**Kick-off: floor-mounted four-axis palletizing robot arm**

A firm that hires out palletizing cells to bottlers, mills and feed plants wants its own arm. Its units change site several times a year, are set up by strangers and get knocked. It would take most of the 400 arms a year that we plan.

**Duty**
- Payload 190 kg including gripper, at 3,159 mm reach from the swivel axis. The largest load is a 1,200 x 800 mm pallet layer, centred and always level.
- Speeds: swivel 140°/s, both arm axes 145°/s, flange 420°/s.
- Swivel ±180°. Fitters must be able to narrow it mechanically on site.
- At 1,800 mm from the swivel axis, the tool face must reach from floor level to 1,900 mm up.
- 20,000 running hours between bearing changes.
- IP54: dust and splashes.

**Fits**
- The hirer's 27 mm steel floor plates, with eight M20 threads at (±350, ±290) and (±295, ±338) mm from the swivel axis. The base and its sockets must stay within 1,200 x 900 mm.
- Grippers to ISO 9409-1-160-6-M10. A 60 mm bundle must pass through the flange's middle. Grippers need one 8 mm air line and two 8-pin M12 connections, fed from the base.
- The existing control cabinet: 400 V three-phase, one size 24 B connector.

**Limits**
- Mass under 2,000 kg, for the hirer's forklifts.
- Any motor must be changeable on site without dismantling the arm.
- Works cost €35,000 without the cabinet.

We are an iron foundry and machine shop. Tooling for any one piece must pay back within a year's build. Final assembly has two fitters and one crane.

## Design

**What 190 kg at 3.16 m asks**

1. *Load cases.* The payload weighs 190 x 9.81 = 1,864 N. At full reach it tips the base with 1,864 x 3.159 = 5.9 kN m. A brake stop there is the worst case for the linkage.

2. *Arm lengths.* The lower arm is 1,250 mm and the upper 1,400 mm, on a shoulder 285 mm forward and 830 mm above the sole. The wrist adds 230 mm. With at most 172.5° between the arms, shoulder to wrist is 2,644 mm, so reach is 285 + 2,644 + 230 = 3,159 mm. With the lower arm upright and the upper arm 15.5° up, the tool face stands 27 + 830 + 1,250 + 374 − 280 = 2,201 mm above the floor.

**Keeping the load's moment off the lower arm**

3. *Where the upper arm's drive sits.* A drive at the elbow is the simple layout. Its reaction would then pass through the lower arm, whose own drive would carry the payload at 2.87 m: 5,350 N m before any dead weight. I put both drives on the shoulder line. One swings the lower arm (L). The other (U) turns a crank, and a rear link passes its motion to the upper arm's tail. L now feels the payload only at the elbow: 1,864 x 1.25 = 2,330 N m.

4. *A level flange without a fifth motor.* A tilt drive at the wrist would need another servo, reducer and amplifier, against the cost aim. Two rods and a bell crank on the elbow form parallelograms with the arms and hold the wrist level.

5. *One drive unit used twice.* L and U share a 159:1 cycloidal reducer. The same 5.5 kW servo (35 N m rated, 90 peak) drives L, U and the swivel (S), which keeps cost and the hirer's spares down. At 85% efficiency:

| Axis | Need | Rated / peak, N m | Reducer rating | Motor speed |
|---|---|---|---|---|
| S | payload inertia 190 x 3.159² = 1,896 kg m² | 3,880 / 9,970 | 4,900 | 3,040 rpm |
| L | 4,320 N m with balancer | 4,730 / 12,160 | 4,900 | 3,840 rpm |
| U | 3,520 N m | 4,730 / 12,160 | 4,900 | 3,840 rpm |
| T, flange | layer inertia 33 kg m² | 450 / 1,200 | 490 | 4,500 rpm |

The L and U needs are estimates. The reducers take 2.5 times their rating as a peak. T's peak brings the layer to 420°/s in about 0.2 s, leaving out the motor's own inertia.

**Paying for L's torque**

6. *Springs, not a counterweight.* Unaided, L needs an estimated 6,740 N m. A counterweight on a 0.5 m lever that returned 2,590 N m would weigh 530 kg and break the mass limit. Two nested springs of 63 and 42 N/mm, compressed 194 mm with the arm level, pull 20.4 kN on a 127 mm lever: 2,590 N m. The brake holds 72 x 159 = 11,400 N m, so the arm stays up even if a spring breaks.

7. *Aluminium beyond the elbow.* The upper arm is A356, about 65 kg. The same shape in iron would add 107 kg, or 1,310 N m on L, which has 410 to spare. The wrist housing is A356 too. Turret, lower arm, crank and rear link are ductile iron, which suits our foundry and takes shocks. The base is plain cast iron.

**A link with little leverage at full reach**

8. *Rolling pivots.* With the arms stretched, the rear link's line passes only 84 mm from the elbow. Its pull is estimated at 47 kN at rest and 110 kN in a brake stop. Any play there is multiplied by 1,400/84 = 17 at the wrist: a plain bush with 0.05 mm would drop the tool 0.8 mm. Every linkage pivot therefore has two opposed, preloaded taper roller bearings, two seals and at least one grease nipple. In a brake stop each of the rear link's bearings bears 55 kN against a static rating of 114.

9. *Returning the pull at the shoulder.* A 100 x 150 x 50 mm toroidal roller bearing between crank and lower arm takes the link's force back into the arm. It slides axially, so it doesn't fight the two reducers over width.

10. *The upper arm's tail.* The arm's walls are 13 mm along most of the beam. Where the tail steps sideways to the link, the sides and underside are about 24 mm thick, measured across the arm. Stress there is estimated at 105 MPa in a brake stop, against 165 MPa proof stress after T6 treatment. Fatigue at full reach, 42 MPa a lift, is still to be worked out.

**A full turn that still has a stop**

11. *Stop lever.* A fixed lug meeting a fixed post loses their widths from the turn. Here the turret's lug throws a lever from one side of a notch to the other. A buffer touches at ±181° and metal at ±184°. Twenty-two M16 holes under the rim take dogs that narrow the swing to suit a site.

12. *Hollow swivel.* A 37:1 hollow reducer behind 74:21 gearing gives 130:1 and leaves a 100 mm bore for cables. The motor stands beside it on the gear case. A motor on the axis would block that way.

**Fewer cables for strangers to snag**

13. The wrist's cables rise through the swivel and inside both arms, crossing elbow and wrist between stub pins. About 0.54 m of the trunk twists by up to 184°, or 340°/m; the screened cables bear 380. The wrist's harness is separate and joins the trunk under a cover in the upper arm, so a torn gripper lead doesn't mean a new trunk. The hollow flange drive leaves 76 mm clear.

14. The cabinet's socket, air inlet and gripper connections share one plate on the back of the base, within the foot's width.

**Making 400 a year**

- Permanent metal moulds for castings of this size would not pay back in a year. Base, arms, rear link, gear case and motor adapters are sand-cast. Turret, crank, bell crank, balancer case and wrist housing are cast by lost foam, which forms their undercuts without a set of cores.
- Castings have 3 mm of stock on their main machined faces. Most pattern walls that are drawn from sand have 1.5° of draft or a crown.
- Pins are turned in C45, and their bearing seats and seal tracks ground. Gears are 42CrMo4, hobbed and induction hardened.
- The levelling rods are 60 x 4 mm tubes, welded to cast steel eyes in a jig that holds the bores at the arms' lengths.
- Arm covers and brackets are laser-cut sheet.
- Bought: servos with brakes and absolute encoders, reducers, bearings, seals, buffers, connectors and fan.

**Assembly with two fitters and one crane**

1. Bolt down the base; fit stop lever, swivel reducer, turret, gears and gear case.
2. Join lower arm, crank and both reducers on a bench. Lower them between the cheeks as one group, and draw the reducers out to their seats with the adapter screws.
3. Hang the balancer empty, pin it, then draw up its springs with a nut.
4. Pin the rear link to the crank and fit the main motors, then upper arm, wrist, bell crank and rods.
5. Feed in both harnesses, plug them together and close the covers.

For service, each main motor (25 kg) comes off with its pinion or input shaft after four screws. The brake goes with it, so the arm must be propped before L's or U's motor is taken off. Strangers may forget that, so each robot needs bolt-on locks for both axes, good for at least twice the estimated 6,740 N m on L and 3,520 on U.

**Check against the brief**

- Payload: to be tested. By estimate U holds it within its rated torque. L's 9% to spare is too little for a guess: its need must be summed again from weighed pieces. The swivel's acceleration with the whole arm's inertia isn't worked out, and the reducers' tilting capacity is to be confirmed with their supplier.
- Reach: met, 3,159 mm.
- Speeds: S met on paper, at 3,040 of its motor's 4,000 rpm. L has almost no torque in reserve at full speed, U has a little more, and T runs at its motor's limit; how fast all three pick up speed must be worked out, then tested.
- Swivel ±180°: met. Narrowing it on site: missed. The holes and the post are there, but the dogs are still to be designed. They must come with each robot and stop the loaded arm from full speed; whether the cast-iron post and the rim's threads bear that blow has still to be worked out.
- Tool height: met, floor level to about 2,200 mm at 1,800 mm out. At floor level L stands at 51° of its 90, U at 77° of its 120, and the arms 64° apart, above their least 30°.
- Level load: met by the parallelograms; rod lengths to be checked on the first robots.
- 20,000 hours: not shown. The swivel idler's bearings are estimated at 37,000 h; the reducers' and the linkage's lives must be worked out from a duty cycle, then tested.
- IP54: to be tested. The cable way through the swivel is open and drains through the base's floor; the terminal box is sealed off from it. Fan and servos are listed without a protection class; IP54 must be ordered.
- Base: met, 1,012 x 760 mm over the socket, without the cabinet's plug.
- Floor plate: met, the eight M20 bolts reach 27 mm into it. Air line: met, 8 mm throughout. Cabinet connector: size 24 B as asked; its contact layout is to be agreed with the buyer. Gripper pattern: met, with the standard's hole circle, 100 mm register and 200 mm rim. A flange no wider than the drive's 184 mm output would leave grippers only the register to centre in, so the rim reaches out 2 mm below the drive's fixed case. M12 connections: met, with all eight pins wired. Six cores of 0.25 mm² would leave two pins dead, and eight of them would thicken the bundle. Eight of 0.14 mm² fit in the same 5.2 mm cable: in pairs, with 0.2 mm of insulation, they lay up to 4.2 mm against 4.5 for the six. Over 4.8 m they lose 1.2 of the 24 V at 1 A. Passage: 76 mm clear through the drive, but the flange motor's cables cross about 50 mm above its mouth, too low for a 60 mm bundle to turn aside: missed. They must be led round the mouth, and the way then tried with a 60 mm bundle.
- Mass: met at the specified 1,680 kg. Summing the pieces gives nearer 1,780 kg, still inside 2,000; to be weighed.
- Motor change: met for S and T; missed for L and U, whose locks, and what these bolt to, are still to be designed.
- Cost: not costed; it must be, against the €35,000, before release. Four drives instead of five, one servo type on three axes and one reducer type on two serve it.
- Tooling: payback not shown; patterns and foam tools must be quoted against a year's 400 sets.
- Two fitters: time not shown. At some 1,700 hours a year each, 400 robots leave 8.5 fitter-hours apiece; the steps must be timed, and may need more hands.

Weak spots still open:
- The rear link is bowed and stretches under load. I estimate that the payload sinks the tool 1 mm at 3,000 mm reach, but 10 mm at the very end. The buyer must say whether that will do; if not, the link must be stiffened.
- Thick junctions in the turret's near cheek, the lower arm's near leg and ear, and the bell crank may hold shrinkage voids. The first castings should be X-rayed there. Any junction with voids must be cored out or chilled.

The worst: the small buffers on S, on L, between the arms and at U's lower end stop only a slow overrun; metal stops a fast one. On S the payload alone brings 0.5 x 1,896 x 2.443² = 5.7 kJ, which could break a stop and free the arm. Buffers and stops must be sized for full speed and load, then tested; they may need more room.

To the buyer: the arm locks, the swivel dogs, the stronger stops and the new way for the flange motor's cables are not in the model that follows. The first three hold up its release. The cables must be right before the first delivery.

design.py (build123d, millimetres) builds the pieces and their assembly, and ends with product, the parts list, where each made piece names the folder of its shop programs. Its other words: bodies: what moves as one, the first standing still; joins: how the copies of a body hold; joints: a tree, each at 0 in the pose drawn; stops: copies that meet at the end of a range; loops: pins that close a linkage; couples: gears, screws, belts and cables; followers: pushed along until they touch; springs: their two ends; order: each copy with the way it comes from, and how far; show: about six seconds of the product at work; stands: false if it is held, hung or bolted down; mounted: what a wall, door or bench holds; pushed: stays until it is moved on; yearly: how many are made in a year; spec: the ratings, loads, sizes and flows of such a product; drives: what moves each axis; tools: tool points with their payload; harnesses: wires and cables with their ends, holds and runs, cut to length; tolerances: datums, sizes and fits that matter, by piece. Part 1 of 5:

FILE: design.py
"""Four-axis palletizing robot: 190 kg payload, 3159 mm reach.

Each link is drawn about its first pivot: x along the link, y along the pivot (the U drive on the -y side), z across.
"""
import math
from functools import cache

from build123d import *


# ---------------------------------------------------------------- axes and pose
SHOULDER = (285, 830)
LOWER_ARM, UPPER_ARM = 1250, 1400
WRIST_AHEAD, WRIST_DROP = 230, 280
TAIL = (-475, 22)  # the rear link's pivots, from shoulder and elbow
ANCHOR = (-315, 145)  # the lower rod's pivots, from shoulder and elbow
HORN = (340, 200)  # the upper rod's pivots, from elbow and wrist
TRUNNION = (-330, 830)  # the balancer's pivot on the turret
BALANCER_CRANK = (0, 130)  # its pin on the lower arm
LINK_Y, UPPER_ROD_Y = -100, 166
BALANCER_Y, BELL_Y, LOWER_ROD_Y = 145, 218, 405
LEAN, RISE = 21.5, 9.5  # lower arm back from upright, upper arm up from level
L_RANGE, U_RANGE = (-45, 90), (-120, 15.5)
FOLDED, STRETCHED = 30, 172.5  # between the arms: the least, and at full reach
L_BACK_STOP, U_LOW_STOP, U_TOP_STOP = L_RANGE[0] - 1, U_RANGE[0] - 1, U_RANGE[1] + 0.5  # where the buffers touch
BUFFER = (30, 15, 8, 18)  # diameter, height, stud and its length

# ---------------------------------------------------------------- shop practice
DRAFT = 1.5
STOCK = 3  # on the machined faces of castings
PLAY = 0.04  # off the shaft, in a locating fit
PILOT_PLAY = 0.16  # the same in the large milled seats of the reducers
MESH_PLAY = 0.08  # the same for the swivel and the wrist reducer, where it moves a gear's centre
CHEEK_FLOAT = 0.2  # in the near cheek, where the U drive finds its own place in line with the L drive
CHEEK_PLAY = PILOT_PLAY - PLAY  # added to the far cheek's bore, since both cheeks take the same adapter
TOOTH_THINNING, SPLINE_THINNING = 0.035, 0.0125  # in modules, off each gear's teeth: 0.07 modules of backlash in a mesh
HUB_PLAY = 0.02  # in the hubs that slide onto the motors' shafts
PRESS, ALLOY_PRESS, LIGHT_PRESS = 0.04, 0.08, 0.02  # interference of cups and studs; of cups in aluminium; of other bearings and bushes
DOWEL_POSITION = 0.02  # the zone that a fine-bored dowel hole lies in
LEAD_IN = 0.8
PITCH = {3: 0.5, 4: 0.7, 5: 0.8, 6: 1, 8: 1.25, 10: 1.5, 12: 1.75, 16: 2, 20: 2.5, 24: 3}
CLEAR = {4: 4.5, 5: 5.5, 6: 6.6, 8: 9, 10: 11, 12: 13.5, 16: 17.5, 20: 22}
CAP_HEAD = {4: (7, 3), 5: (8.5, 4), 6: (10, 5), 8: (13, 6), 10: (16, 8), 12: (18, 10), 16: (24, 14), 20: (30, 17)}  # ISO 4762
BUTTON_HEAD = {4: (7.6, 2.2, 2.5), 6: (10.5, 3.3, 4)}  # ISO 7380
FIXTURE_HOLE = 8  # tooling holes of the large castings
CLIP_RIB = 16  # the ribs inside the arms are hardly wider than their cable clips, and freeze with the wall
ZERO_HOLE = (8, 12)  # reamed on both sides of each driven joint: a gauge pin or two-pin bar enters both only at the axis's zero

# ---------------------------------------------------------------- static seals
SQUEEZED = 0.8  # share of its thickness that rubber keeps when fitted
GASKET, FOAM = 0.5, 4.5  # reinforced nitrile sheet between milled faces; closed-cell foam on a cast face
GASKET_GAP = SQUEEZED * GASKET
MOTOR_RING, WRIST_MOTOR_RING, SLEEVE_RING = (116, 2), (112, 2), (105, 3)  # O-rings: bore and cord
TURRET_RING, ADAPTER_RING, WRIST_RING = (280, 3), (244, 2.5), (194, 2.5)
MOTOR_RING_GAP, MOTOR_RING_ROOM = SQUEEZED * MOTOR_RING[1], 6

# ---------------------------------------------------------------- passive pivots
# ISO 355 tapered roller bearings (bore, outside, width, cup width) and DIN 3760 seals (shaft, outside, width)
# The seals' lips face outward: they keep water out, and let the old grease pass when new is pumped in behind the bearings.
EYE_BEARING, EYE_SEAL = (40, 80, 19.75, 16), (60, 80, 8)
WRIST_BEARING, WRIST_SEAL = (50, 90, 21.75, 17), (70, 90, 10)
BELL_BEARING, BELL_SEAL = (60, 110, 23.75, 19), (90, 110, 12)
# At full reach the rear link pulls with 47 kN at rest and 110 kN in a brake stop. The near elbow bearing then bears 131 kN, against a C0 of 300;
# each of the link's own bears 55 kN, against 114.
ELBOW_BEARING, ELBOW_SEAL = (75, 130, 41, 31), (100, 130, 12)
LINK_BEARING, LINK_SLOT = (45, 80, 26, 20.5), 42  # the second: half the room in the link's forks
BUSH, TRUNNION_BUSH, ROD_BUSH = (50, 55, 40), (50, 55, 30), (40, 44, 40)  # ISO 3547
EYE_R, EYE_HALF, EYE_RIB = 55, 33, 4  # an eye: radius, half width, half the rib between its cups
PIN_REACH, CHEEK = 75, 39  # from a pin's flange to the middle of its eye; the cheek that carries it
PIN_FLANGE = 12
LINK_CAP = (120, 100, 6)  # a pin's flange: diameter, screw circle, thread
WRIST_CAP = (140, 116, 6)
ELBOW_CAP = (176, 146, 8)
COLLAR_LONG, PIN_CAP_LONG = 43, 22
FLANGE_SHIM, END_SHIM = 0.5, 1.75  # picked at assembly to set the bearings' preload
ELBOW_END_CAP, WRIST_END_CAP = (115, 12), (80, 8)  # they shut the bearings off from the cable slots
GREASE_GAP = 3  # between such a cap and its bearing, where the grease comes in

# ---------------------------------------------------------------- base
FOOT_HIGH, FOOT_RELIEF = 40, 4
FLOOR_PLATE = 27  # the site's steel plate, which the anchor bolts are screwed into
FOOT_HALF = [(380, -205, 60), (425, -300, 30), (425, -358, 14), (400, -380, 14), (295, -380, 14), (160, -322, 30), (-85, -322, 12),
             (-112, -356, 14), (-235, -356, 12), (-300, -380, 14), (-400, -380, 14), (-425, -358, 14), (-425, -280, 30), (-385, -200, 40)]
ANCHORS = [(i * x, j * y) for x, y in ((350, 290), (295, 338)) for i in (1, -1) for j in (1, -1)]
FOOT_HOLES = [(i * 390, j * 345) for i in (1, -1) for j in (1, -1)]
FOOT_DOWELS = [(i * 345, j * 185) for i in (1, -1) for j in (1, -1)]
FOOT_TAPS, FOOT_BEAD = [(x, j * y) for x, y in ((-160, 335), (-322, 215)) for j in (1, -1)], (324, 344, 55)  # the bead: radii and half angle
DRUM_R, DRUM_TOP, DRUM_BAND, BASE_FLOOR = 268, 158, 128, 26
BOX_BACK, BOX_FRONT, BOX_HALF, BOX_TOP = -550, -440, 130, 325
BOX_INSIDE = BOX_FRONT - 16
PLATE_THICK, PLATE_PAD = 6, (14, 3)  # the plate stands on pads, which set the squeeze of its gasket
PLATE_SCREWS = [(j * 112, z) for j in (1, -1) for z in (40, 170, 300)]
LID_HIGH, LID_LEDGE = 42, 14
LID_SEAT, LID_SPOT_FACE = LID_LEDGE - 2, 13  # under the heads of its screws
LID_SCREWS = [(x, j * 113) for x in (-533, -457) for j in (1, -1)]
SOCKET_Z = 95  # size 24 B housing: cut-out 112 x 36, holes at 130 x 35
SOCKET_SCREWS = [(j * 65, SOCKET_Z + k * 17.5) for j in (1, -1) for k in (1, -1)]
AIR_INLET, USER_INLETS, EARTH_STUD, BASE_EARTH = (70, 50), [(-20, 158), (20, 158)], (-70, 50), (80, 145)
FITTING_HOLE = 16.5
BOARD, BOARD_Z, STANDOFF = (130, 70, 1.6), 235, 10
BOARD_HOLES = [(i * 58, j * 28) for i in (1, -1) for j in (1, -1)]
CELL_AT, CELL_PEG = (0, 21), (23.3, -6)  # the backup cell's holder
BULKHEAD_X, BULKHEAD_WALL, BULKHEAD_THICK, GLAND_Z, GLAND = -420, 20, 5, 70, 50  # it shuts the box off from the drum
BULKHEAD_SCREWS = [(j * 80, z) for j in (1, -1) for z in (45, 104)]
DRUM_DRAINS = [(-160, -90), (60, -175)]
STOP_POST, STOP_POST_R, STOP_POST_TOP = (-350, 0), 50, 285  # it bears the stop lever's pin; dogs that narrow the swivel for a cell would meet it
# The lug on the turret's rim throws a lever over from one side of a notch to the other: each way its buffer touches at 181 degrees, and metal at 184
STOP_LEVER, LEVER_AT, LEVER_SWING, LEVER_BUFFER_Z, NOTCH_TOP = (30, 50, 185), (-410, 194), 31, 68, 262
LEVER_BUSH, LEVER_PIN, LEVER_RETAINER = (20, 23, 30), (20, 80), (0, LEVER_AT[1] + 16)
S_ZERO = (-345, 28)
SHEET, BEND_R = 3, 3

# ---------------------------------------------------------------- swivel drive
S_FLANGE_TOP, S_BODY_R, S_CARRIER_R, S_CARRIER_TOP = 190, 214, 190, 256
S_CASE_CIRCLE, S_CASE_SCREWS = 460, 18
S_CARRIER_CIRCLE, S_SEAT_INSIDE, S_RATIO = 320, 266, 37
# Each mesh has 0.21 of backlash. Pilots, set-ups and runout move the idler up to 0.14 toward or from the centre gear, which leaves 0.11 to 0.31.
# Both meshes add a third of an arcminute to the reducer's own lost motion.
S_MODULE, S_GEAR_TEETH, S_IDLER_TEETH, S_PINION_TEETH, S_FACE = 3, 74, 59, 21, 28
S_GEAR_Z, S_GEAR_CIRCLE, IDLER_STUD = 346, 136, (36, 26)
IDLER_X = S_MODULE * (S_GEAR_TEETH + S_IDLER_TEETH) / 2
S_MOTOR_X = IDLER_X + S_MODULE * (S_IDLER_TEETH + S_PINION_TEETH) / 2
S_TRAIN_ANGLE = -116
CASE_HIGH, PEDESTAL_HIGH, CASE_LUG = 100, 200, 16
CASE_SCREWS = [(0, 146), (0, -146), (-146, 0), (117, 88), (117, -88)]
PEDESTAL_SCREWS, PEDESTAL_SEAT = [(x, j * y) for x, y in ((297, 58), (357, 40)) for j in (1, -1)], 308  # from under the rim
# The dowel beside the pinion places the gear case; the other only clocks it, in a slot that points at the first.
CASE_DOWELS, CASE_DOWEL, DOWEL_SLOT = [(-126, 73), (327, -55)], (8, 24), 9
S_SLEEVE = (100, 110, 142, 436)  # bore, outside, from, to
# At a mean 60 N m and half speed, each idler bearing bears 1.9 kN (L10 37,000 h) and the pinion's 1.8 kN (over 100,000 h).
IDLER_BEARING, PINION_BEARING = (30, 62, 16), (25, 52, 15)  # 6206 and NU205

# ---------------------------------------------------------------- turret
RIM_R, RIM_LOW, DECK, DECK_PAD = 378, 297, 335, 340
SKIRT = [(312, 330), (312, 420), (483, 590), (520, 680), (640, 800), (640, 1100)]  # radius, height
TURRET_WALL = 26
NEAR_SEAT, FAR_SEAT = -250, 300  # the faces that the arm reducers are screwed to
CHEEK_R, CHEEK_THICK, CHEEK_WEB, CHEEK_BORE, CHEEK_RECESS = 205, 60, 40, 250, 334
STOP_RING_R, STOP_RING_FACE, STOP_CIRCLE = 252, -282, 460
STOP_HOLES = range(-15, 151, 15)
DOG_CIRCLE, DOG_HOLES = -2 * STOP_POST[0], range(-90, 226, 15)  # under the rim, for dogs that limit the swivel to suit the cell
WINDOW = [(95, 420, 20), (330, 632, 26), (95, 665, 20)]
RIM_MARK, RIM_HOLE = -54, -45  # a pointer on the rim, and a dog hole that is open above
LUG_TAPS = [(DECK + 10, [(335, -130), (352, -66), (335, 130)]), (DECK + 14, [(398, 0)]), (DECK + 40, [(356, 66)])]
STOP_LUG = (418, 23)  # reach and half width
TRUNNION_HALF, TRUNNION_CHEEK = 147, 40
# A box beam under the balancer ties its near bracket to the far wall: the springs' 20 kN move the two trunnions alike within 0.3 mm
BEAM, BEAM_WALL = (-368, -222, 425, 620), 14
# The crank's tail meets this buffer above U's range; 40 mm of its stroke, 3.6 degrees, take the 1.8 kJ of the loaded arm at full speed
CRANK_BUFFER, CRANK_BUFFER_Y = (80, 80, 12, 24), -168
# The lower arm's front buffer lands in a groove of this stop at 91 degrees, and its block on the top at 92.6, while the lower rod is still clear of the L motor.
FRONT_STOP_TOP, FRONT_STOP_SIDE = 714, -182
STOP_GROOVE = (38, 8)  # wide and deep
LOW_BUFFER_AT, FRONT_WALL_TOP = (439, -150), 659  # on the wall behind that stop; a lug on the crank's rim meets it under U's range
TURRET_PADS = [(285, -267, 1070), (198, 322, 1002), (-30, 460, 1030)]  # it stands on these while its underside is milled
GUARD_Y, GUARD_X, GUARD_HIGH, GUARD_SHELF = -118, (-140, 170), 160, 205
GUARD_SCREWS = [(-70, -90), (10, -90)]
LEDGES, LEDGE_TOP = [(215, -222), (215, 272)], 545  # for the motor cables' clips
FAN, FAN_THICK, FAN_PITCH, FAN_HIGH, FAN_OFF, FAN_FLANGE, DUCT_D, DUCT_LONG = 140, 38, 124.5, 98, 94, 5, 130, 75
SHROUD_HALF, SHROUD_DEEP, SHROUD_Y, SHROUD_NOTCH = 95, 150, (-96, 165), (-30, 30, 72, 180, 6)
FAN_SOCKET = (-50, 15)

# ---------------------------------------------------------------- motors
# Shaft, key and the hub that sits on them (its diameter, and where its set screws are)
MAIN_MOTOR = dict(square=176, flange=20, long=200, brake=(150, 45), cap=(72, 36), pilot=114.3, circle=200, screw=12, shaft=(35, 55), key=(10, 8, 40), hub=(54, -30))
WRIST_MOTOR = dict(square=130, flange=12, long=112, brake=(118, 30), cap=(84, 44), pilot=110, circle=145, screw=8, shaft=(22, 48), key=(6, 6, 32), hub=(42, -19))
ADAPTER_D, ADAPTER_THICK, ADAPTER_PAD, ADAPTER_CIRCLE, ADAPTER_SCREWS = 324, 15, 33, 292, 24
ARM_REDUCER_WIDE, ARM_REDUCER_PILOT, ARM_CASE_CIRCLE, ARM_RATIO = 85, 340, 378, 159
SPLINE = (2, 18)  # module and teeth of the input shafts
ARM_CASE_SCREWS, ARM_CASE_FLANGE = 24, 36  # their friction holds 37 kN m

# ---------------------------------------------------------------- lower arm and crank
# rows: x, y from, y to, z from, z to
LOWER_ROWS = [(20, -128, 205, -142, 30), (170, -128, 205, -144, 30), (250, -132, 200, -141, 31), (320, -166, 194, -140, 32), (395, -166, 182, -140, 32),
              (490, -139, 168, -140, 31), (620, -139, 162, -140, 31), (780, -139, 162, -140, 31), (850, -139, 166, -140, 31), (1040, -148, 186, -145, 33),
              (1130, -150, 182, -128, 34), (1250, -150, 150, -84, 36)]
LOWER_ROOM = [(0, -70, 180, -120, 14), (170, -88, 180, -126, 14), (330, -140, 174, -126, 17), (490, -125, 153, -126, 17), (780, -125, 148, -124, 17),
              (940, -108, 135, -98, 17), (1060, -100, 130, -52, 16)]
HUB_R, NEAR_LEG, FAR_LEG = 172, (-112, -70), 180
ARM_FLANGE, LOWER_PARTING = 30, 12
ELBOW_EAR, ELBOW_R = (98, 153), 90
# The support bearing takes the rear link's force back into the lower arm: 47 kN at rest and 110 kN in a brake stop, against a C0 of 450 kN.
# Its rollers slide along the rings, so that it sets no width: the shoulder closes by 2 mm to go between the cheeks.
SUPPORT_BEARING, SUPPORT_Y = (100, 150, 50), -108  # toroidal roller bearing C 4020
OUTER_RETAINERS, INNER_RETAINERS, RETAINER = 162, 90, (6.4, 18, 1.6)  # three washers on each circle hold a ring to its shoulder
BLOCK_SEAT, BLOCK_THICK = -172, 72
BLOCK_SCREWS = [(300, -55), (300, -5)]
BLOCK_DOWELS, BLOCK_DOWEL = [(279, -88), (328, -18)], (16, 40)  # each takes 77 kN of its 140 when the drive runs into the stop
BUFFER_AT, BLOCK_BACK = (238, -214, -105), -64  # the seats of the front and the rear buffer
DRESS_SCREWS, DRESS_FACE = [(968, -136), (1036, -139)], 4  # in a notch, for a dress pack
LEG_SCREWS, LEG_POCKET = [(-84, -4), (-84, 30)], FAR_LEG + 8  # the same, inside the far leg
ARM_BUFFER = (60, 30)  # on the arm's back; half a degree past each limit between the arms, the rear link's eye or the crank meets one
STRETCH_BUFFER, FOLD_BUFFER, OVERRUN = (780, -95, -5), (280, -58, 78), 1.7  # their seats, and the degrees from full reach until metal meets
LOWER_CLIPS, LOWER_CLIP_Z = (88, 1010), 6
CRANK_PLATE, CRANK_RIB = 31, 48
CRANK_TAIL = (-634, 118, 54)
CRANK_HEEL = 72  # from the middle of the tail to the flat that meets its buffer
CRANK_LUG_THICK = 26

# ---------------------------------------------------------------- rear link, rods, balancer
LINK_BACK = [(1035, 262, 150), (900, 285, 300), (320, 285, 150)]
LINK_FRONT = [(1035, 58, 90), (940, 66, 60), (870, 129, 90), (325, 129, 150), (170, 56, 200)]
LINK_HALF, LINK_RIM, LINK_RECESS = 26, 12, 6
LINK_HOLE = (969, 140)
LINK_STUDS = [(1066, 214), (908, 268), (825, 272), (632, 272), (505, 272), (456, 272), (398, 272), (368, 270), (302, 252)]
LINK_PADS = [[(562, 226, 46), (606, 264, 14), (518, 264, 14)], [(1196, 52, 34)], [(200, 98, 14)], [(738, 260, 14), (662, 264, 11)]]  # low pads on the web
LINK_RIBS = [[(779, 140, 7), (779, 274, 7)], [(690, 140, 6), (762, 274, 6)], [(378, 160, 5), (778, 160, 5)], [(545, 246, 9), (596, 246, 9)]]
ROD_TUBE, ROD_EYE_LONG = (60, 4), 190
BALANCER_BACK, BALANCER_FRONT, BALANCER_R = -160, 300, (150, 118)
SPRING_SEAT = 260
# Shear stress runs from 150 to 600 MPa in the outer spring and from 170 to 640 in the inner over the whole stroke, and by 250 between upright and 60 degrees.
OUTER_SPRING, INNER_SPRING = (196, 22, 7, 430), (144, 17, 9.5, 424)  # outside, wire, active coils, free length
ROD_STUD, SPRING_STUD, STUD_IN = 65, 135, 32
BALANCER_EYE_LONG, BALANCER_ROD, SPRING_PLATE, SPRING_STEP, SPRING_GUIDE = 85, 448, 12, 6, 72

# ---------------------------------------------------------------- upper arm and wrist
UPPER_ROWS = [(-475, -172, -28, -26, 72), (-385, -172, -26, -6, 128), (-245, -168, -10, 18, 226), (-110, -84, 76, 16, 256), (80, -80, 80, 20, 259),
              (250, -80, 80, 14, 247), (380, -70, 70, 6, 233), (1080, -70, 70, -30, 147), (1200, -65, 65, -38, 131), (1325, -64, 64, -44, 118), (1405, -64, 64, -52, 68)]
UPPER_WALL, JOG_WALL = 13, 24  # the second where the tail is cranked sideways: 42 MPa at full reach, 105 in a brake stop
ELBOW_BOSS, ELBOW_SLOT, WRIST_BOSS, WRIST_SLOT, WRIST_R = 95, 24, 68, 21, 72
LONG_COVER = [(368, 48, 52), (1064, 6, 52), (1064, 122, 52), (368, 205, 52)]
LONG_COVER_Y, LONG_COVER_SCREWS = -73, [(410, 183), (425, 59), (730, 40), (730, 148), (1045, 95), (1032, 28)]
ELBOW_COVER = [(92, 44, 28), (254, 38, 28), (254, 168, 28), (92, 168, 28)]
ELBOW_COVER_Y, ELBOW_COVER_SCREWS = -88, [(108, 152), (238, 152), (238, 55), (108, 60)]
UPPER_CLIPS, UPPER_CLIP_Y = [(185, 92), (660, 90), (960, 62)], 11
TOP_BOSSES, TOP_SCREW_Y = [(262, 264), (718, 207)], 26
KNUCKLE_SCREW, KNUCKLE_FACE = (-2, 114), -108
UPPER_LEDGE = [(400, 25, 6), (1260, -20, 6)]
WRIST_EAR = (71, 133)
FAR_EAR = (WRIST_EAR[0], 114)  # thinner, so that the upper rod passes its pin's flange and screws
WRIST_TOP, WRIST_LOW = -104, -188
WRIST_PLAN = [(88, -128, 16), (160, -128, 14), (166, -184, 14), (292, -184, 14), (312, -158, 14), (312, -132, 12), (336, -118, 18), (345, -70, 30), (388, 0, 30), (380, 124, 24), (88, 124, 16)]
WRIST_SPUR = [(-30, -124, 4), (16, -172, 60), (100, -182, 4), (100, -140, 4), (30, -140, 40)]
HORN_WALL = (97, 123)
# the horn's front wall, rows: z, x from, x to, y from, y to
HORN_ROWS = [(-176, 350, 384, -50, 114), (-104, 350, 396, -84, 114), (-40, 362, 402, -58, 114), (15, 382, 426, -14, 114), (97, 400, 426, 44, 114), (186, 396, 422, 58, 114)]
T_MODULE, T_GEAR_TEETH, T_PINION_TEETH, T_FACE, T_GEAR_Z, T_RATIO = 2, 78, 34, 20, -152, 28
T_MOTOR_Y = -T_MODULE * (T_GEAR_TEETH + T_PINION_TEETH) / 2
T_FLANGE_R, T_FLANGE_LOW, T_BODY_R, T_CASE_CIRCLE = 131, -218, 105, 236
T_CASE_ANGLES = [a + b for a in range(0, 360, 45) for b in (15, 30)]
T_PILOT, T_GEAR_CIRCLE, T_ROOF = 5, 106, -123
T_PASSAGE, T_BORE, T_RECESS, SLEEVE_SEAL = 76, 110, (117, 7), (85, 100, 9)  # the sleeve's bore; its seat in the reducer's output; its seal
TOOL_D, TOOL_THICK, TOOL_SCREW_CIRCLE = 200, 21, 132
TOOL_CIRCLE, TOOL_REGISTER = 160, 100  # hole pattern and register of ISO 9409-1-160-6-M10
WRIST_CLIP = (135, 0)
OUTLET_AT, OUTLET_WIDE, OUTLET_FOOT, OUTLET_HIGH, OUTLET_CORNER = (255, 65), 44, 44, 118, 4  # the bracket that the gripper's air and wires plug into
OUTLET_SCREWS, AIR_OUTLET, USER_OUTLETS = [(34, -11), (34, 11)], (0, 28), [(0, 64), (0, 100)]


# ================================================================ sketching helpers
WAYS = {"+X": (1, 0, 0), "-X": (-1, 0, 0), "+Y": (0, 1, 0), "-Y": (0, -1, 0), "+Z": (0, 0, 1), "-Z": (0, 0, -1)}
UP = (Align.CENTER, Align.CENTER, Align.MIN)
ORIGIN = (0, 0)


def plan(z):
    return Plane.XY.offset(z)


def side(y):
    return Plane.XZ.offset(-y)


def end(x):
    return Plane.YZ.offset(x)


def seat(way, level, spot=ORIGIN):
    """The place at a spot of the face that lies at that level and looks that way."""
    plane = {"X": end, "Y": side, "Z": plan}[way[1]](level)
    return Location(Plane(plane.from_local_coords(tuple(spot)), x_dir=plane.x_dir, z_dir=WAYS[way]))


def turn(spot, angle, about=ORIGIN):
    c, s = math.cos(math.radians(angle)), math.sin(math.radians(angle))
    return about[0] + spot[0] * c - spot[1] * s, about[1] + spot[0] * s + spot[1] * c


def circle(d, count, start=0, about=ORIGIN):
    """Spots on a bolt circle; count may be a list of angles."""
    angles = [360 * k / count for k in range(count)] if isinstance(count, int) else count
    return [turn((d / 2, 0), start + a, about) for a in angles]


def bends(points):
    """The arcs (centre, signed radius) that round the inner corners (a, b, radius) of an open run of points."""
    arcs = []
    for p, q, n in zip(points, points[1:], points[2:]):
        a, b = Vector(p[0] - q[0], p[1] - q[1]).normalized(), Vector(n[0] - q[0], n[1] - q[1]).normalized()
        centre = Vector(*q[:2]) + (a + b) * (q[2] / abs(a.cross(b).Z))
        arcs.append((centre.X, centre.Y, math.copysign(q[2], -a.cross(b).Z)))
    return arcs


def corners(points):
    return bends([points[-1], *points, points[0]])


def oblong(a0, a1, b0, b1, r):
    return corners([(a0, b0, r), (a1, b0, r), (a1, b1, r), (a0, b1, r)])


def outline(arcs, inset=0.0):
    """A face bounded, anticlockwise, by arcs (a, b, radius; negative where hollow) and the tangents between them."""
    arcs = [(Vector(a, b), r - inset) for a, b, r in arcs]
    if len(arcs) == 1:
        return Face(Wire.make_circle(arcs[0][1], Plane(arcs[0][0], x_dir=(0.6, -0.8, 0), z_dir=(0, 0, 1))))
    normals = [math.atan2((q - p).Y, (q - p).X) - math.acos((r - s) / (q - p).length) for (p, r), (q, s) in zip(arcs, arcs[1:] + arcs[:1])]
    edges = []
    for k, (p, r) in enumerate(arcs):
        first, (q, s) = normals[k - 1], arcs[(k + 1) % len(arcs)]
        swing = (normals[k] - first) % math.copysign(2 * math.pi, r)
        out = [Vector(math.cos(first + f * swing), math.sin(first + f * swing)) for f in (0, 0.5, 1)]
        edges += [Edge.make_three_point_arc(*(p + n * r for n in out)), Edge.make_line(p + out[2] * r, q + out[2] * s)]
    return Face(Wire(edges))


def slab(on, arcs, low, high, edge=0.0, mid=None):
    """An outline raised from low to high, with rounded edges (one radius, or one for each end; negative: chamfered). With mid it has draft from that level."""
    levels = sorted({low, high} | ({mid} if mid is not None and low < mid < high else set()))
    slope = 0 if mid is None else math.tan(math.radians(DRAFT))
    widest = low if mid is None else min(max(mid, low), high)
    if slope:
        solid = Solid.make_loft([on(h) * outline(arcs, slope * abs(h - widest)).outer_wire() for h in levels], ruled=True)
    else:
        solid = Solid.extrude(on(low) * outline(arcs), on(high).origin - on(low).origin)
    for level, radius in zip((low, high), edge if isinstance(edge, tuple) else (edge, edge)):
        if radius:
            rim = [e for e in solid.edges() if abs(on(level).to_local_coords(e @ 0.5).Z) < 1e-3]
            solid = solid.fillet(radius, rim) if radius > 0 else solid.chamfer(-radius, None, rim)
    return solid


def boss(on, spot, r, low, high, edge=0.0, mid=None):
    return slab(on, [(*spot, r)], low, high, edge, mid)


def beam(rows, r, crown=(0, 0), wall=0.0, on=end, step=0):
    """A body lofted through rounded sections: with step, smoothly at even steps. Its low and high faces are crowned, which gives them draft; with wall, the room inside."""
    count, wires = round((rows[-1][0] - rows[0][0]) / step) if step else 0, []
    for x in [rows[0][0] + (rows[-1][0] - rows[0][0]) * k / count for k in range(count + 1)] if step else [row[0] for row in rows]:
        before, after = next(pair for pair in zip(rows, rows[1:]) if x <= pair[1][0])
        a0, a1, b0, b1 = (v + (w - v) * (x - before[0]) / (after[0] - before[0]) + way * wall for v, w, way in zip(before[1:], after[1:], (1, -1, 1, -1)))
        low, high = ([((a0 + a1) / 2, b, 2 * (a1 - a0))] if c else [] for b, c in ((b0 - crown[0], crown[0]), (b1 + crown[1], crown[1])))
        wires.append(on(x) * outline(corners([(a0, b0, r), *low, (a1, b0, r), (a1, b1, r), *high, (a0, b1, r)])).outer_wire())
    return Solid.make_loft(wires, ruled=not step)


def half_section(points):
    """The face to revolve about z, from (radius, z) points."""
    return Face(Wire.make_polygon([(r, 0, z) for r, z in points]))


def lathed(points):
    return Solid.revolve(half_section(points), 360, Axis.Z)


def stepped(steps, lead, way):
    """The (radius, z) line of steps (diameter, from, to), upward, with a chamfer on each proud corner. way: 1 outside, -1 in a bore."""
    line = []
    for k, (d, z0, z1) in enumerate(steps):
        below = min(lead, way * (d - steps[k - 1][0]) / 4) if k else lead
        above = min(lead, way * (d - steps[k + 1][0]) / 4) if k + 1 < len(steps) else lead
        line += [(d / 2 - way * below, z0), (d / 2, z0 + below)] if d and below > 0 else [(d / 2, z0)]
        line += [(d / 2, z1 - above), (d / 2 - way * above, z1)] if d and above > 0 else [(d / 2, z1)]
    return line


def gear_outline(module, teeth, backlash):
    """Involute teeth of 20 degrees, the first on +x."""
    pitch, angle = module * teeth / 2, math.radians(20)
    base, root, tip = pitch * math.cos(angle), pitch - 1.25 * module, pitch + 1.1 * module
    radii = [max(base, root) + (tip - max(base, root)) * f for f in (0, 0.12, 0.35, 0.65, 1)]
    halves = [(math.pi * module / 2 - backlash) / (2 * pitch) + math.tan(angle) - angle - math.tan(math.acos(base / r)) + math.acos(base / r) for r in radii]
    edges, step = [], 2 * math.pi / teeth

    def at(r, a):
        return Vector(r * math.cos(a), r * math.sin(a))

    for k in range(teeth):
        for way in (-1, 1):
            edges.append(Edge.make_spline([at(r, k * step + way * h) for r, h in zip(radii, halves)]))
            if root < base:
                edges.append(Edge.make_line(at(root, k * step + way * halves[0]), at(base, k * step + way * halves[0])))
        edges.append(Edge.make_line(at(tip, k * step - halves[-1]), at(tip, k * step + halves[-1])))
        edges.append(Edge.make_three_point_arc(at(root, k * step + halves[0]), at(root, (k + 0.5) * step), at(root, (k + 1) * step - halves[0])))
    return Face(Wire(edges))


# ================================================================ machined features
FEATURES = {}


class Machining(list):
    """Cuts machined features into the part being built, and lists them for the piece's programs and threads."""

    def __init__(self, piece):
        super().__init__()
        FEATURES[piece], self.chips = self, []

    def __enter__(self):
        return self

    def __exit__(self, *error):
        if self.chips:
            add(self.chips, mode=Mode.SUBTRACT)

    def take(self, tool, kind, way, level, spots, **sizes):
        self.append(dict(kind=kind, way=way, level=level, spots=list(spots), **sizes))
        self.chips += [seat(way, level, spot) * tool for spot in spots]

    def face(self, way, level, spots, d, high=STOCK + 2, inner=0):
        """Round faces; inside the inner diameter there is no metal to cut."""
        self.take(Solid.make_cylinder(d / 2, high), "face", way, level, spots, d=d, high=high, inner=inner)

    def flat(self, way, level, spots, long, wide, high=STOCK + 2):
        """Oblong faces, with the cutter's radius in their corners."""
        self.take(slab(plan, oblong(-long / 2, long / 2, -wide / 2, wide / 2, 9), 0, high), "flat", way, level, spots, long=long, wide=wide, high=high)

    def pad(self, level, arcs):
        """The top of a raised pad, whose outline is two arcs and their tangents."""
        self.take(Solid.extrude(outline(arcs, -2), (0, 0, STOCK + 2)), "pad", "+Z", level, [ORIGIN], arcs=arcs)

    def bore(self, way, level, spots, d, deep, cored=0, lead=LEAD_IN):
        """Bored seats with a lead-in, opened from a cored or earlier hole."""
        mouth = [(d / 2, -lead), (d / 2 + lead, 0)] if lead else [(d / 2, 0)]
        self.take(lathed([(0, 0), (0, -deep), (d / 2, -deep), *mouth]), "bore", way, level, spots, d=d, deep=deep, cored=cored, lead=lead)

    def drill(self, way, level, spots, d, deep, kind="drill"):
        """Drilled holes; kind "ream" for dowels, "fixture" for the holes that hold the casting on the machine."""
        self.take(lathed([(0, 1), (0, -deep - 0.3 * d), (d / 2, -deep), (d / 2, 1)]), kind, way, level, spots, d=d, deep=deep)

    def slot(self, way, level, spot, toward, d, long, deep):
        """A dowel's slot, as wide as the dowel, that points toward another spot."""
        place = seat(way, level, spot)
        aim = (place.inverse() * seat(way, level, toward)).position.normalized() * (long - d) / 2
        self.take(slab(plan, [(k * aim.X, k * aim.Y, d / 2) for k in (-1, 1)], -deep, 1), "slot", way, level, [spot], toward=toward, d=d, long=long, deep=deep)

    def tap(self, way, level, spots, d, thread, deep=0, **more):
        """Tapped holes, drilled three pitches past the thread unless a depth is given; more: the pitch of a fine thread, the diameter of a countersink."""
        pitch, sink = more.get("pitch", PITCH[d]), more.get("countersink")
        core, deep = round(d - pitch + 0.01, 1), deep or thread + 3 * pitch
        mouth = [(d / 2, (d - sink) / 2), (sink / 2 + 1, 1)] if sink else [(d / 2, 1)]
        tool = lathed([(0, 1), (0, -deep - 0.3 * core), (core / 2, -deep), (core / 2, -thread), (d / 2, -thread), *mouth])
        self.take(tool, "tap", way, level, spots, d=d, core=core, deep=deep, thread=thread, **more)

    def grease_way(self, way, level, spots, deep):
        """A nipple's thread, and the drilling from it into a grease room."""
        self.tap(way, level, spots, 6, 8, deep)

    def zero_hole(self, way, level, spot):
        self.drill(way, level, [spot], *ZERO_HOLE, "ream")

    def motor_seat(self, level, spot, motor):
        """The bore for a motor's pilot, under a step for its O-ring."""
        self.bore("+Z", level, [spot], motor["pilot"] + MOTOR_RING_ROOM, MOTOR_RING_GAP, cored=motor["pilot"] - 10, lead=0)
        self.bore("+Z", level - MOTOR_RING_GAP, [spot], motor["pilot"], 6, cored=motor["pilot"] - 10, lead=0.5)

    def section(self, outside, inside=None, lead=LEAD_IN):
        """The half section of a turned piece, from its steps (diameter, from, to)."""
        inside = inside or [(0, outside[0][1], outside[-1][2])]
        self.append(dict(kind="turn", outside=outside, inside=inside, lead=lead))
        return half_section(stepped(outside, lead, 1) + stepped(inside, lead, -1)[::-1])

    def teeth(self, module, teeth, low, high, thinning=TOOTH_THINNING):
        backlash = round(thinning * module, 3)
        self.append(dict(kind="teeth", module=module, teeth=teeth, low=low, high=high, backlash=backlash))
        gaps = Face(Wire.make_circle(module * (teeth / 2 + 2)), [gear_outline(module, teeth, backlash).outer_wire()])
        extrude(plan(low) * gaps, high - low, dir=(0, 0, 1), mode=Mode.SUBTRACT)

    def keyway(self, motor, low, high):
        """DIN 6885 keyway for that motor's shaft, on +x, and the threads of two set screws: one on the key, one on the shaft."""
        wide, to = motor["key"][0], motor["shaft"][0] / 2 + 0.4 * motor["key"][1] + 0.3
        self.append(dict(kind="keyway", wide=wide, to=to, low=low, high=high))
        add(Solid.make_box(to, wide, high - low, Plane((0, -wide / 2, low))), mode=Mode.SUBTRACT)
        for way in ("+X", "+Y"):
            self.tap(way, motor["hub"][0] / 2, [(0, motor["hub"][1])], 6, 13)

    def pin_seat(self, way, level, spot, cap, shank, deep, high=STOCK + 2):
        """Face, bore and six tapped holes for a flanged pin."""
        self.face(way, level, [spot], cap[0] + 8, high, inner=shank - 10)
        self.bore(way, level, [spot], shank, deep + 1, cored=shank - 2 * STOCK)
        self.tap(way, level, circle(cap[1], 6, 30, spot), cap[2], 2 * cap[2] + 3)

    def bearing_seats(self, spot, y, half, bearing, seal, through, press=PRESS, end_cap=None):
        """Two opposed seats, each for a cup and its seal, in a boss that reaches half to each side of y."""
        deep = seat_depth(bearing, seal)
        for way, sign in (("-Y", -1), ("+Y", 1)):
            self.face(way, y + sign * half, [spot], bearing[1] + 26, inner=through - 4)
            self.bore(way, y + sign * half, [spot], bearing[1] - press, deep, cored=through)
            if end_cap:
                self.bore(way, y + sign * (half - deep), [spot], end_cap[0] - PRESS, end_cap[1] + GREASE_GAP, cored=through, lead=0)


def seat_depth(bearing, seal):
    return bearing[2] + 1.25 + seal[2]


def cored(spot, d, low, high, on=side):
    """The core for a hole that is bored to d."""
    return boss(on, spot, d / 2 - STOCK, low - 2 * STOCK, high + 2 * STOCK)


def printed_core(spot, d, low, high):
    """The same with a tapered print at each end."""
    r, long = d / 2 - STOCK, high - low
    return seat("+Y", low, spot) * lathed([(0, -30), (r - 3, -30), (r, -STOCK - 1), (r, long + STOCK + 1), (r - 3, long + 30), (0, long + 30)]).rotate(Axis.Z, 50)


def eye_boss(spot, half=EYE_HALF):
    """The cast boss of an eye, with stock on the ring round each seal."""
    return [boss(side, spot, EYE_R, 1 - half, half - 1, 3, mid=0), boss(side, spot, 50, -half - STOCK, half + STOCK, mid=0)]


EYE_THROUGH = 70  # the cored hole between the cups
LINK_EYE_HALF, FORK_CHEEK = EYE_RIB + seat_depth(LINK_BEARING, EYE_SEAL), PIN_REACH - LINK_SLOT


# ================================================================ base
PLATE_X = BOX_BACK - PLATE_PAD[1]
BULKHEAD_SEAT = BULKHEAD_X - PLATE_PAD[1]
BULKHEAD_RIM, BULKHEAD_WAY = oblong(-95, 95, 30, 119, 10), oblong(-50, 50, GLAND_Z - 29, GLAND_Z + 29, 20)


@cache
def base_body():
    foot = FOOT_HALF[::-1] + [(x, -y, r) for x, y, r in FOOT_HALF]
    with BuildPart() as body:
        add(slab(plan, corners(foot), FOOT_RELIEF, FOOT_HIGH, (0, 4), mid=FOOT_RELIEF))
        revolve(half_section([(0, 30), (304, 30), (310, 33), (314, 41), (0, 41)]), Axis.Z, mode=Mode.SUBTRACT)  # gutter round the drum
        inner, outer, half = FOOT_BEAD
        revolve(half_section([(inner, FOOT_HIGH - 1), (outer, FOOT_HIGH - 1), (outer - 6, FOOT_HIGH + 3), (inner + 6, FOOT_HIGH + 3)]).rotate(Axis.Z, -half), Axis.Z, 2 * half)
        for i in (1, -1):
            for j in (1, -1):
                add(slab(plan, oblong(i * 342 - 68, i * 342 + 68, j * 310 - 52, j * 310 + 52, 20), -STOCK, FOOT_RELIEF, mid=FOOT_RELIEF))  # pads
        add(boss(plan, ORIGIN, DRUM_R, FOOT_RELIEF, DRUM_BAND, (0, -2), mid=FOOT_RELIEF))
        add(boss(plan, ORIGIN, DRUM_R - 6, DRUM_BAND - 1, DRUM_TOP + STOCK, mid=FOOT_RELIEF))
        revolve(half_section([(0, 29), (DRUM_R + 8, 29), (DRUM_R + 2, 33), (DRUM_R - 2, 42), (0, 42)]), Axis.Z)
        add(slab(plan, oblong(-500, -190, 3 - BOX_HALF, BOX_HALF - 3, 12), FOOT_RELIEF, DRUM_TOP - 3, (0, 8)))  # cable tunnel
        add(slab(side, corners([(-480, 100, 8), (-412, 100, 8), (-412, 242, 14), (-444, 275, 8), (-480, 275, 8)]), 1 - BOX_HALF, BOX_HALF - 1, 5))
        add(slab(plan, oblong(BOX_BACK, BOX_FRONT, -BOX_HALF, BOX_HALF, 8), FOOT_RELIEF, BOX_TOP + STOCK))
        add([boss(end, spot, PLATE_PAD[0] / 2, PLATE_X, BOX_BACK + 1) for spot in PLATE_SCREWS])
        add(boss(plan, STOP_POST, STOP_POST_R, DRUM_TOP - 10, STOP_POST_TOP, (0, 5), mid=0))
        (x, z), half, reach = LEVER_AT, STOP_LEVER[0] / 2, STOP_LEVER[1] / 2 + BUFFER[1]
        add(slab(plan, oblong(x - 36, x + half, -116, 116, 6), DRUM_TOP - 12, NOTCH_TOP, (0, 4)))
        flank = [(reach / math.cos(math.radians(LEVER_SWING)) + (h - z) * math.tan(math.radians(LEVER_SWING)), h, 4) for h in (DRUM_TOP - 2, STOP_POST_TOP + 10)]
        add(slab(end, corners(flank + [(-y, h, r) for y, h, r in flank[::-1]]), x - half - 1, x + half + 1), mode=Mode.SUBTRACT)
    return body.part


@cache
def base_casting():
    with BuildPart() as casting:
        add(base_body())
        add(boss(plan, ORIGIN, S_BODY_R - STOCK, BASE_FLOOR, DRUM_TOP + 20, (12, 0)), mode=Mode.SUBTRACT)
        add(slab(end, oblong(-98, 98, BASE_FLOOR + 1, 108, 12), BULKHEAD_X + BULKHEAD_WALL, -150), mode=Mode.SUBTRACT)
        add(slab(end, oblong(-98, 98, BASE_FLOOR + 1, 122, 12), BOX_BACK - 20, BULKHEAD_X), mode=Mode.SUBTRACT)
        add(slab(end, BULKHEAD_WAY, BULKHEAD_X - 1, BULKHEAD_X + BULKHEAD_WALL + 1), mode=Mode.SUBTRACT)
        add(boss(plan, (STOP_POST[0] + 7, 0), STOP_POST_R - 27, 100, STOP_POST_TOP - 24, (0, 8)), mode=Mode.SUBTRACT)
        add([boss(end, spot, PLATE_PAD[0] / 2, BULKHEAD_SEAT, BULKHEAD_X + 1) for spot in BULKHEAD_SCREWS])
        add(slab(end, oblong(-97, 97, 60, 296, 12), BOX_BACK - 20, BOX_INSIDE, (0, 8)), mode=Mode.SUBTRACT)
        add(slab(plan, oblong(BOX_BACK + 22, BOX_FRONT - 22, -88, 88, 12), 250, BOX_TOP + 20), mode=Mode.SUBTRACT)
    return casting.part


@cache
def make_base():
    with BuildPart() as base, Machining("Base") as cut:
        add(base_casting())
        cut.drill("+Z", FOOT_HIGH, FOOT_DOWELS, FIXTURE_HOLE, FOOT_HIGH, "fixture")
        cut.flat("-Z", 0, [(i * 342, j * 310) for i in (1, -1) for j in (1, -1)], 146, 114)
        cut.face("+Z", DRUM_TOP, [ORIGIN], 2 * DRUM_R + 4, inner=2 * S_BODY_R - 10)
        cut.bore("+Z", DRUM_TOP, [ORIGIN], 2 * S_BODY_R, 22, cored=2 * (S_BODY_R - STOCK))
        cut.tap("+Z", DRUM_TOP, circle(S_CASE_CIRCLE, S_CASE_SCREWS, 10), 16, 32)
        cut.drill("+Z", FOOT_HIGH, ANCHORS, CLEAR[20], FOOT_HIGH + 4)
        cut.drill("+Z", FOOT_HIGH, FOOT_HOLES, 20, FOOT_HIGH + 4)
        cut.tap("+Z", FOOT_HIGH, FOOT_TAPS, 8, 14)
        cut.flat("+Z", BOX_TOP, [((BOX_BACK + BOX_FRONT) / 2, 0)], 130, 2 * BOX_HALF + 12)
        cut.tap("+Z", BOX_TOP, LID_SCREWS, 6, 15)
        cut.tap("-X", PLATE_X, PLATE_SCREWS, 6, 14)
        cut.tap("-X", BOX_INSIDE, [BASE_EARTH], 6, 10)
        cut.tap("-X", BULKHEAD_SEAT, BULKHEAD_SCREWS, 6, 14)
        cut.drill("+Z", BASE_FLOOR, DRUM_DRAINS, 12, BASE_FLOOR)
        cut.zero_hole("+Z", STOP_POST_TOP, S_ZERO)
        d, long = LEVER_PIN  # it lies between the flat bottom of its hole and a washer
        cut.take(boss(plan, ORIGIN, d / 2, -long, 1), "ream", "-X", BOX_INSIDE, [(0, LEVER_AT[1])], d=d, deep=long, bottomed=True)
        cut.tap("-X", BOX_INSIDE, [LEVER_RETAINER], 6, 13)
    return base.part


@cache
def make_stop_lever():
    """A length of flat bar, drawn about its pin"""
    thick, wide, _ = STOP_LEVER
    with BuildPart() as lever, Machining("Stop lever") as cut:
        with Locations(plan(-wide / 2)):
            Box(*STOP_LEVER, align=UP)
        cut.drill("+X", thick / 2, [ORIGIN], LEVER_BUSH[1], thick + 2, "ream")
        cut.tap("+Y", wide / 2, [(0, LEVER_BUFFER_Z)], BUFFER[2], BUFFER[3] + 2)
        cut.tap("-Y", -wide / 2, [(0, LEVER_BUFFER_Z)], BUFFER[2], BUFFER[3] + 2)
    return lever.part


LID_RIM, LID_ROOM = oblong(BOX_BACK + 2, BOX_FRONT - 2, 2 - BOX_HALF, BOX_HALF - 2, 8), oblong(BOX_BACK + 12, BOX_FRONT - 12, -92, 92, 10)


@cache
def box_lid_casting():
    with BuildPart() as casting:
        add(slab(plan, LID_RIM, -STOCK, LID_HIGH, (0, 4), mid=-STOCK))
        add(slab(plan, LID_ROOM, -STOCK - 1, LID_HIGH - 8, (0, 5), mid=-STOCK - 1), mode=Mode.SUBTRACT)
        for x, y in LID_SCREWS:
            x, y = x + math.copysign(10, x - (BOX_BACK + BOX_FRONT) / 2), y + math.copysign(10, y)
            add(slab(plan, oblong(x - 22, x + 22, y - 22, y + 22, 9), LID_LEDGE, LID_HIGH + 1, (3, 0), mid=LID_HIGH + 1), mode=Mode.SUBTRACT)
    return casting.part


@cache
def make_box_lid():
    with BuildPart() as lid, Machining("Box lid") as cut:
        add(box_lid_casting())
        cut.flat("-Z", 0, [((BOX_BACK + BOX_FRONT) / 2, 0)], 120, 2 * BOX_HALF + 10)
        cut.drill("-Z", 0, LID_SCREWS, CLEAR[6], LID_LEDGE + 1)
        cut.face("+Z", LID_SEAT, LID_SCREWS, LID_SPOT_FACE)
    return lid.part

def flat_frame(outside, inside, spots, hole, thick):
    with BuildPart() as frame:
        with BuildSketch():
            add(outline(outside))
            add(outline(inside), mode=Mode.SUBTRACT)
            with Locations(*spots):
                Circle(hole / 2, mode=Mode.SUBTRACT)
        extrude(amount=thick)
    return frame.part


def make_lid_gasket():
    return flat_frame(LID_RIM, LID_ROOM, LID_SCREWS, CLEAR[6], GASKET)


def make_plate_gasket():
    return flat_frame(oblong(4 - BOX_HALF, BOX_HALF - 4, 14, BOX_TOP - 6, 8), oblong(-98, 98, BASE_FLOOR + 1, 296, 12), PLATE_SCREWS, PLATE_PAD[0] + 1, FOAM)


@cache
def make_connector_plate():
    """Lies on the box's back; x runs inward from that face."""
    with BuildPart() as plate, Machining("Connector plate") as cut:
        with BuildSketch(end(-PLATE_THICK)):
            add(outline(oblong(2 - BOX_HALF, BOX_HALF - 2, 12, BOX_TOP - 4, 8)))
            with Locations((0, SOCKET_Z)):
                RectangleRounded(112, 36, 3, mode=Mode.SUBTRACT)
            with Locations(*PLATE_SCREWS):
                Circle(CLEAR[6] / 2, mode=Mode.SUBTRACT)
            with Locations(AIR_INLET, *USER_INLETS):
                Circle(FITTING_HOLE / 2, mode=Mode.SUBTRACT)
        extrude(amount=PLATE_THICK)
        cut.tap("+X", 0, SOCKET_SCREWS + [(y, BOARD_Z + z) for y, z in BOARD_HOLES], 4, PLATE_THICK + 2)
        cut.tap("+X", 0, [EARTH_STUD], 6, PLATE_THICK + 3)
    return plate.part


def angle_section(leg_a, leg_b):
    """A bent sheet seen on edge: its outer corner at the origin, its legs along the two axes."""
    with BuildSketch() as section:
        Polygon((0, 0), (leg_a, 0), (leg_a, SHEET), (SHEET, SHEET), (SHEET, leg_b), (0, leg_b), align=None)
        fillet(section.vertices().sort_by_distance((SHEET, SHEET, 0))[0], BEND_R)
        fillet(section.vertices().sort_by_distance((0, 0, 0))[0], BEND_R + SHEET)
    return section.sketch


def clip_screw(d):
    """From a P-clip's bundle to its screw."""
    return d / 2 + 9.5


def clip_high(d):
    return d / 2 + 2.8


TRUNK_CLIP, BRANCH_CLIP, FAR_CLIP, ARM_CLIP = 25, 16, 11, 16


def make_bulkhead():
    """Carries the harness's gland"""
    return flat_frame(BULKHEAD_RIM, [(0, GLAND_Z, GLAND / 2 + 0.25)], BULKHEAD_SCREWS, CLEAR[6], BULKHEAD_THICK)


def make_bulkhead_gasket():
    return flat_frame(BULKHEAD_RIM, BULKHEAD_WAY, BULKHEAD_SCREWS, PLATE_PAD[0] + 1, FOAM)


def make_encoder_board():
    with BuildPart() as board:
        with BuildSketch():
            Rectangle(*BOARD[:2])
            with Locations(*BOARD_HOLES):
                Circle(4.3 / 2, mode=Mode.SUBTRACT)
            with Locations(*[(CELL_AT[0] + k * CELL_PEG[0], CELL_AT[1] + k * CELL_PEG[1]) for k in (1, -1)]):
                Circle(2.6 / 2, mode=Mode.SUBTRACT)
        extrude(amount=BOARD[2])
    return board.part


# ================================================================ turret
CHEEKS = (("-Y", -1, NEAR_SEAT), ("+Y", 1, FAR_SEAT))
ROD_ANCHOR = turn(ANCHOR, 0, SHOULDER)
TRUNNION_FACES = (("-Y", BALANCER_Y - TRUNNION_HALF - 3 - TRUNNION_CHEEK), ("+Y", BALANCER_Y + TRUNNION_HALF + 3 + TRUNNION_CHEEK))
S_CARRIER_SPOTS = circle(S_CARRIER_CIRCLE, 12, S_TRAIN_ANGLE + 15)
CASE_PAD = [(0, 0, 163), (*turn((S_MOTOR_X - 24, 0), S_TRAIN_ANGLE), 96)]
CRANK_TAIL_LOW = turn(CRANK_TAIL[:2], U_TOP_STOP, SHOULDER)
CRANK_BUFFER_AT, CRANK_BUFFER_SEAT = (CRANK_TAIL_LOW[0], CRANK_BUFFER_Y), CRANK_TAIL_LOW[1] - CRANK_HEEL - CRANK_BUFFER[1]


def on_deck(spots):
    """From the gear case's own spots to the turret's."""
    return [turn(spot, S_TRAIN_ANGLE) for spot in spots]
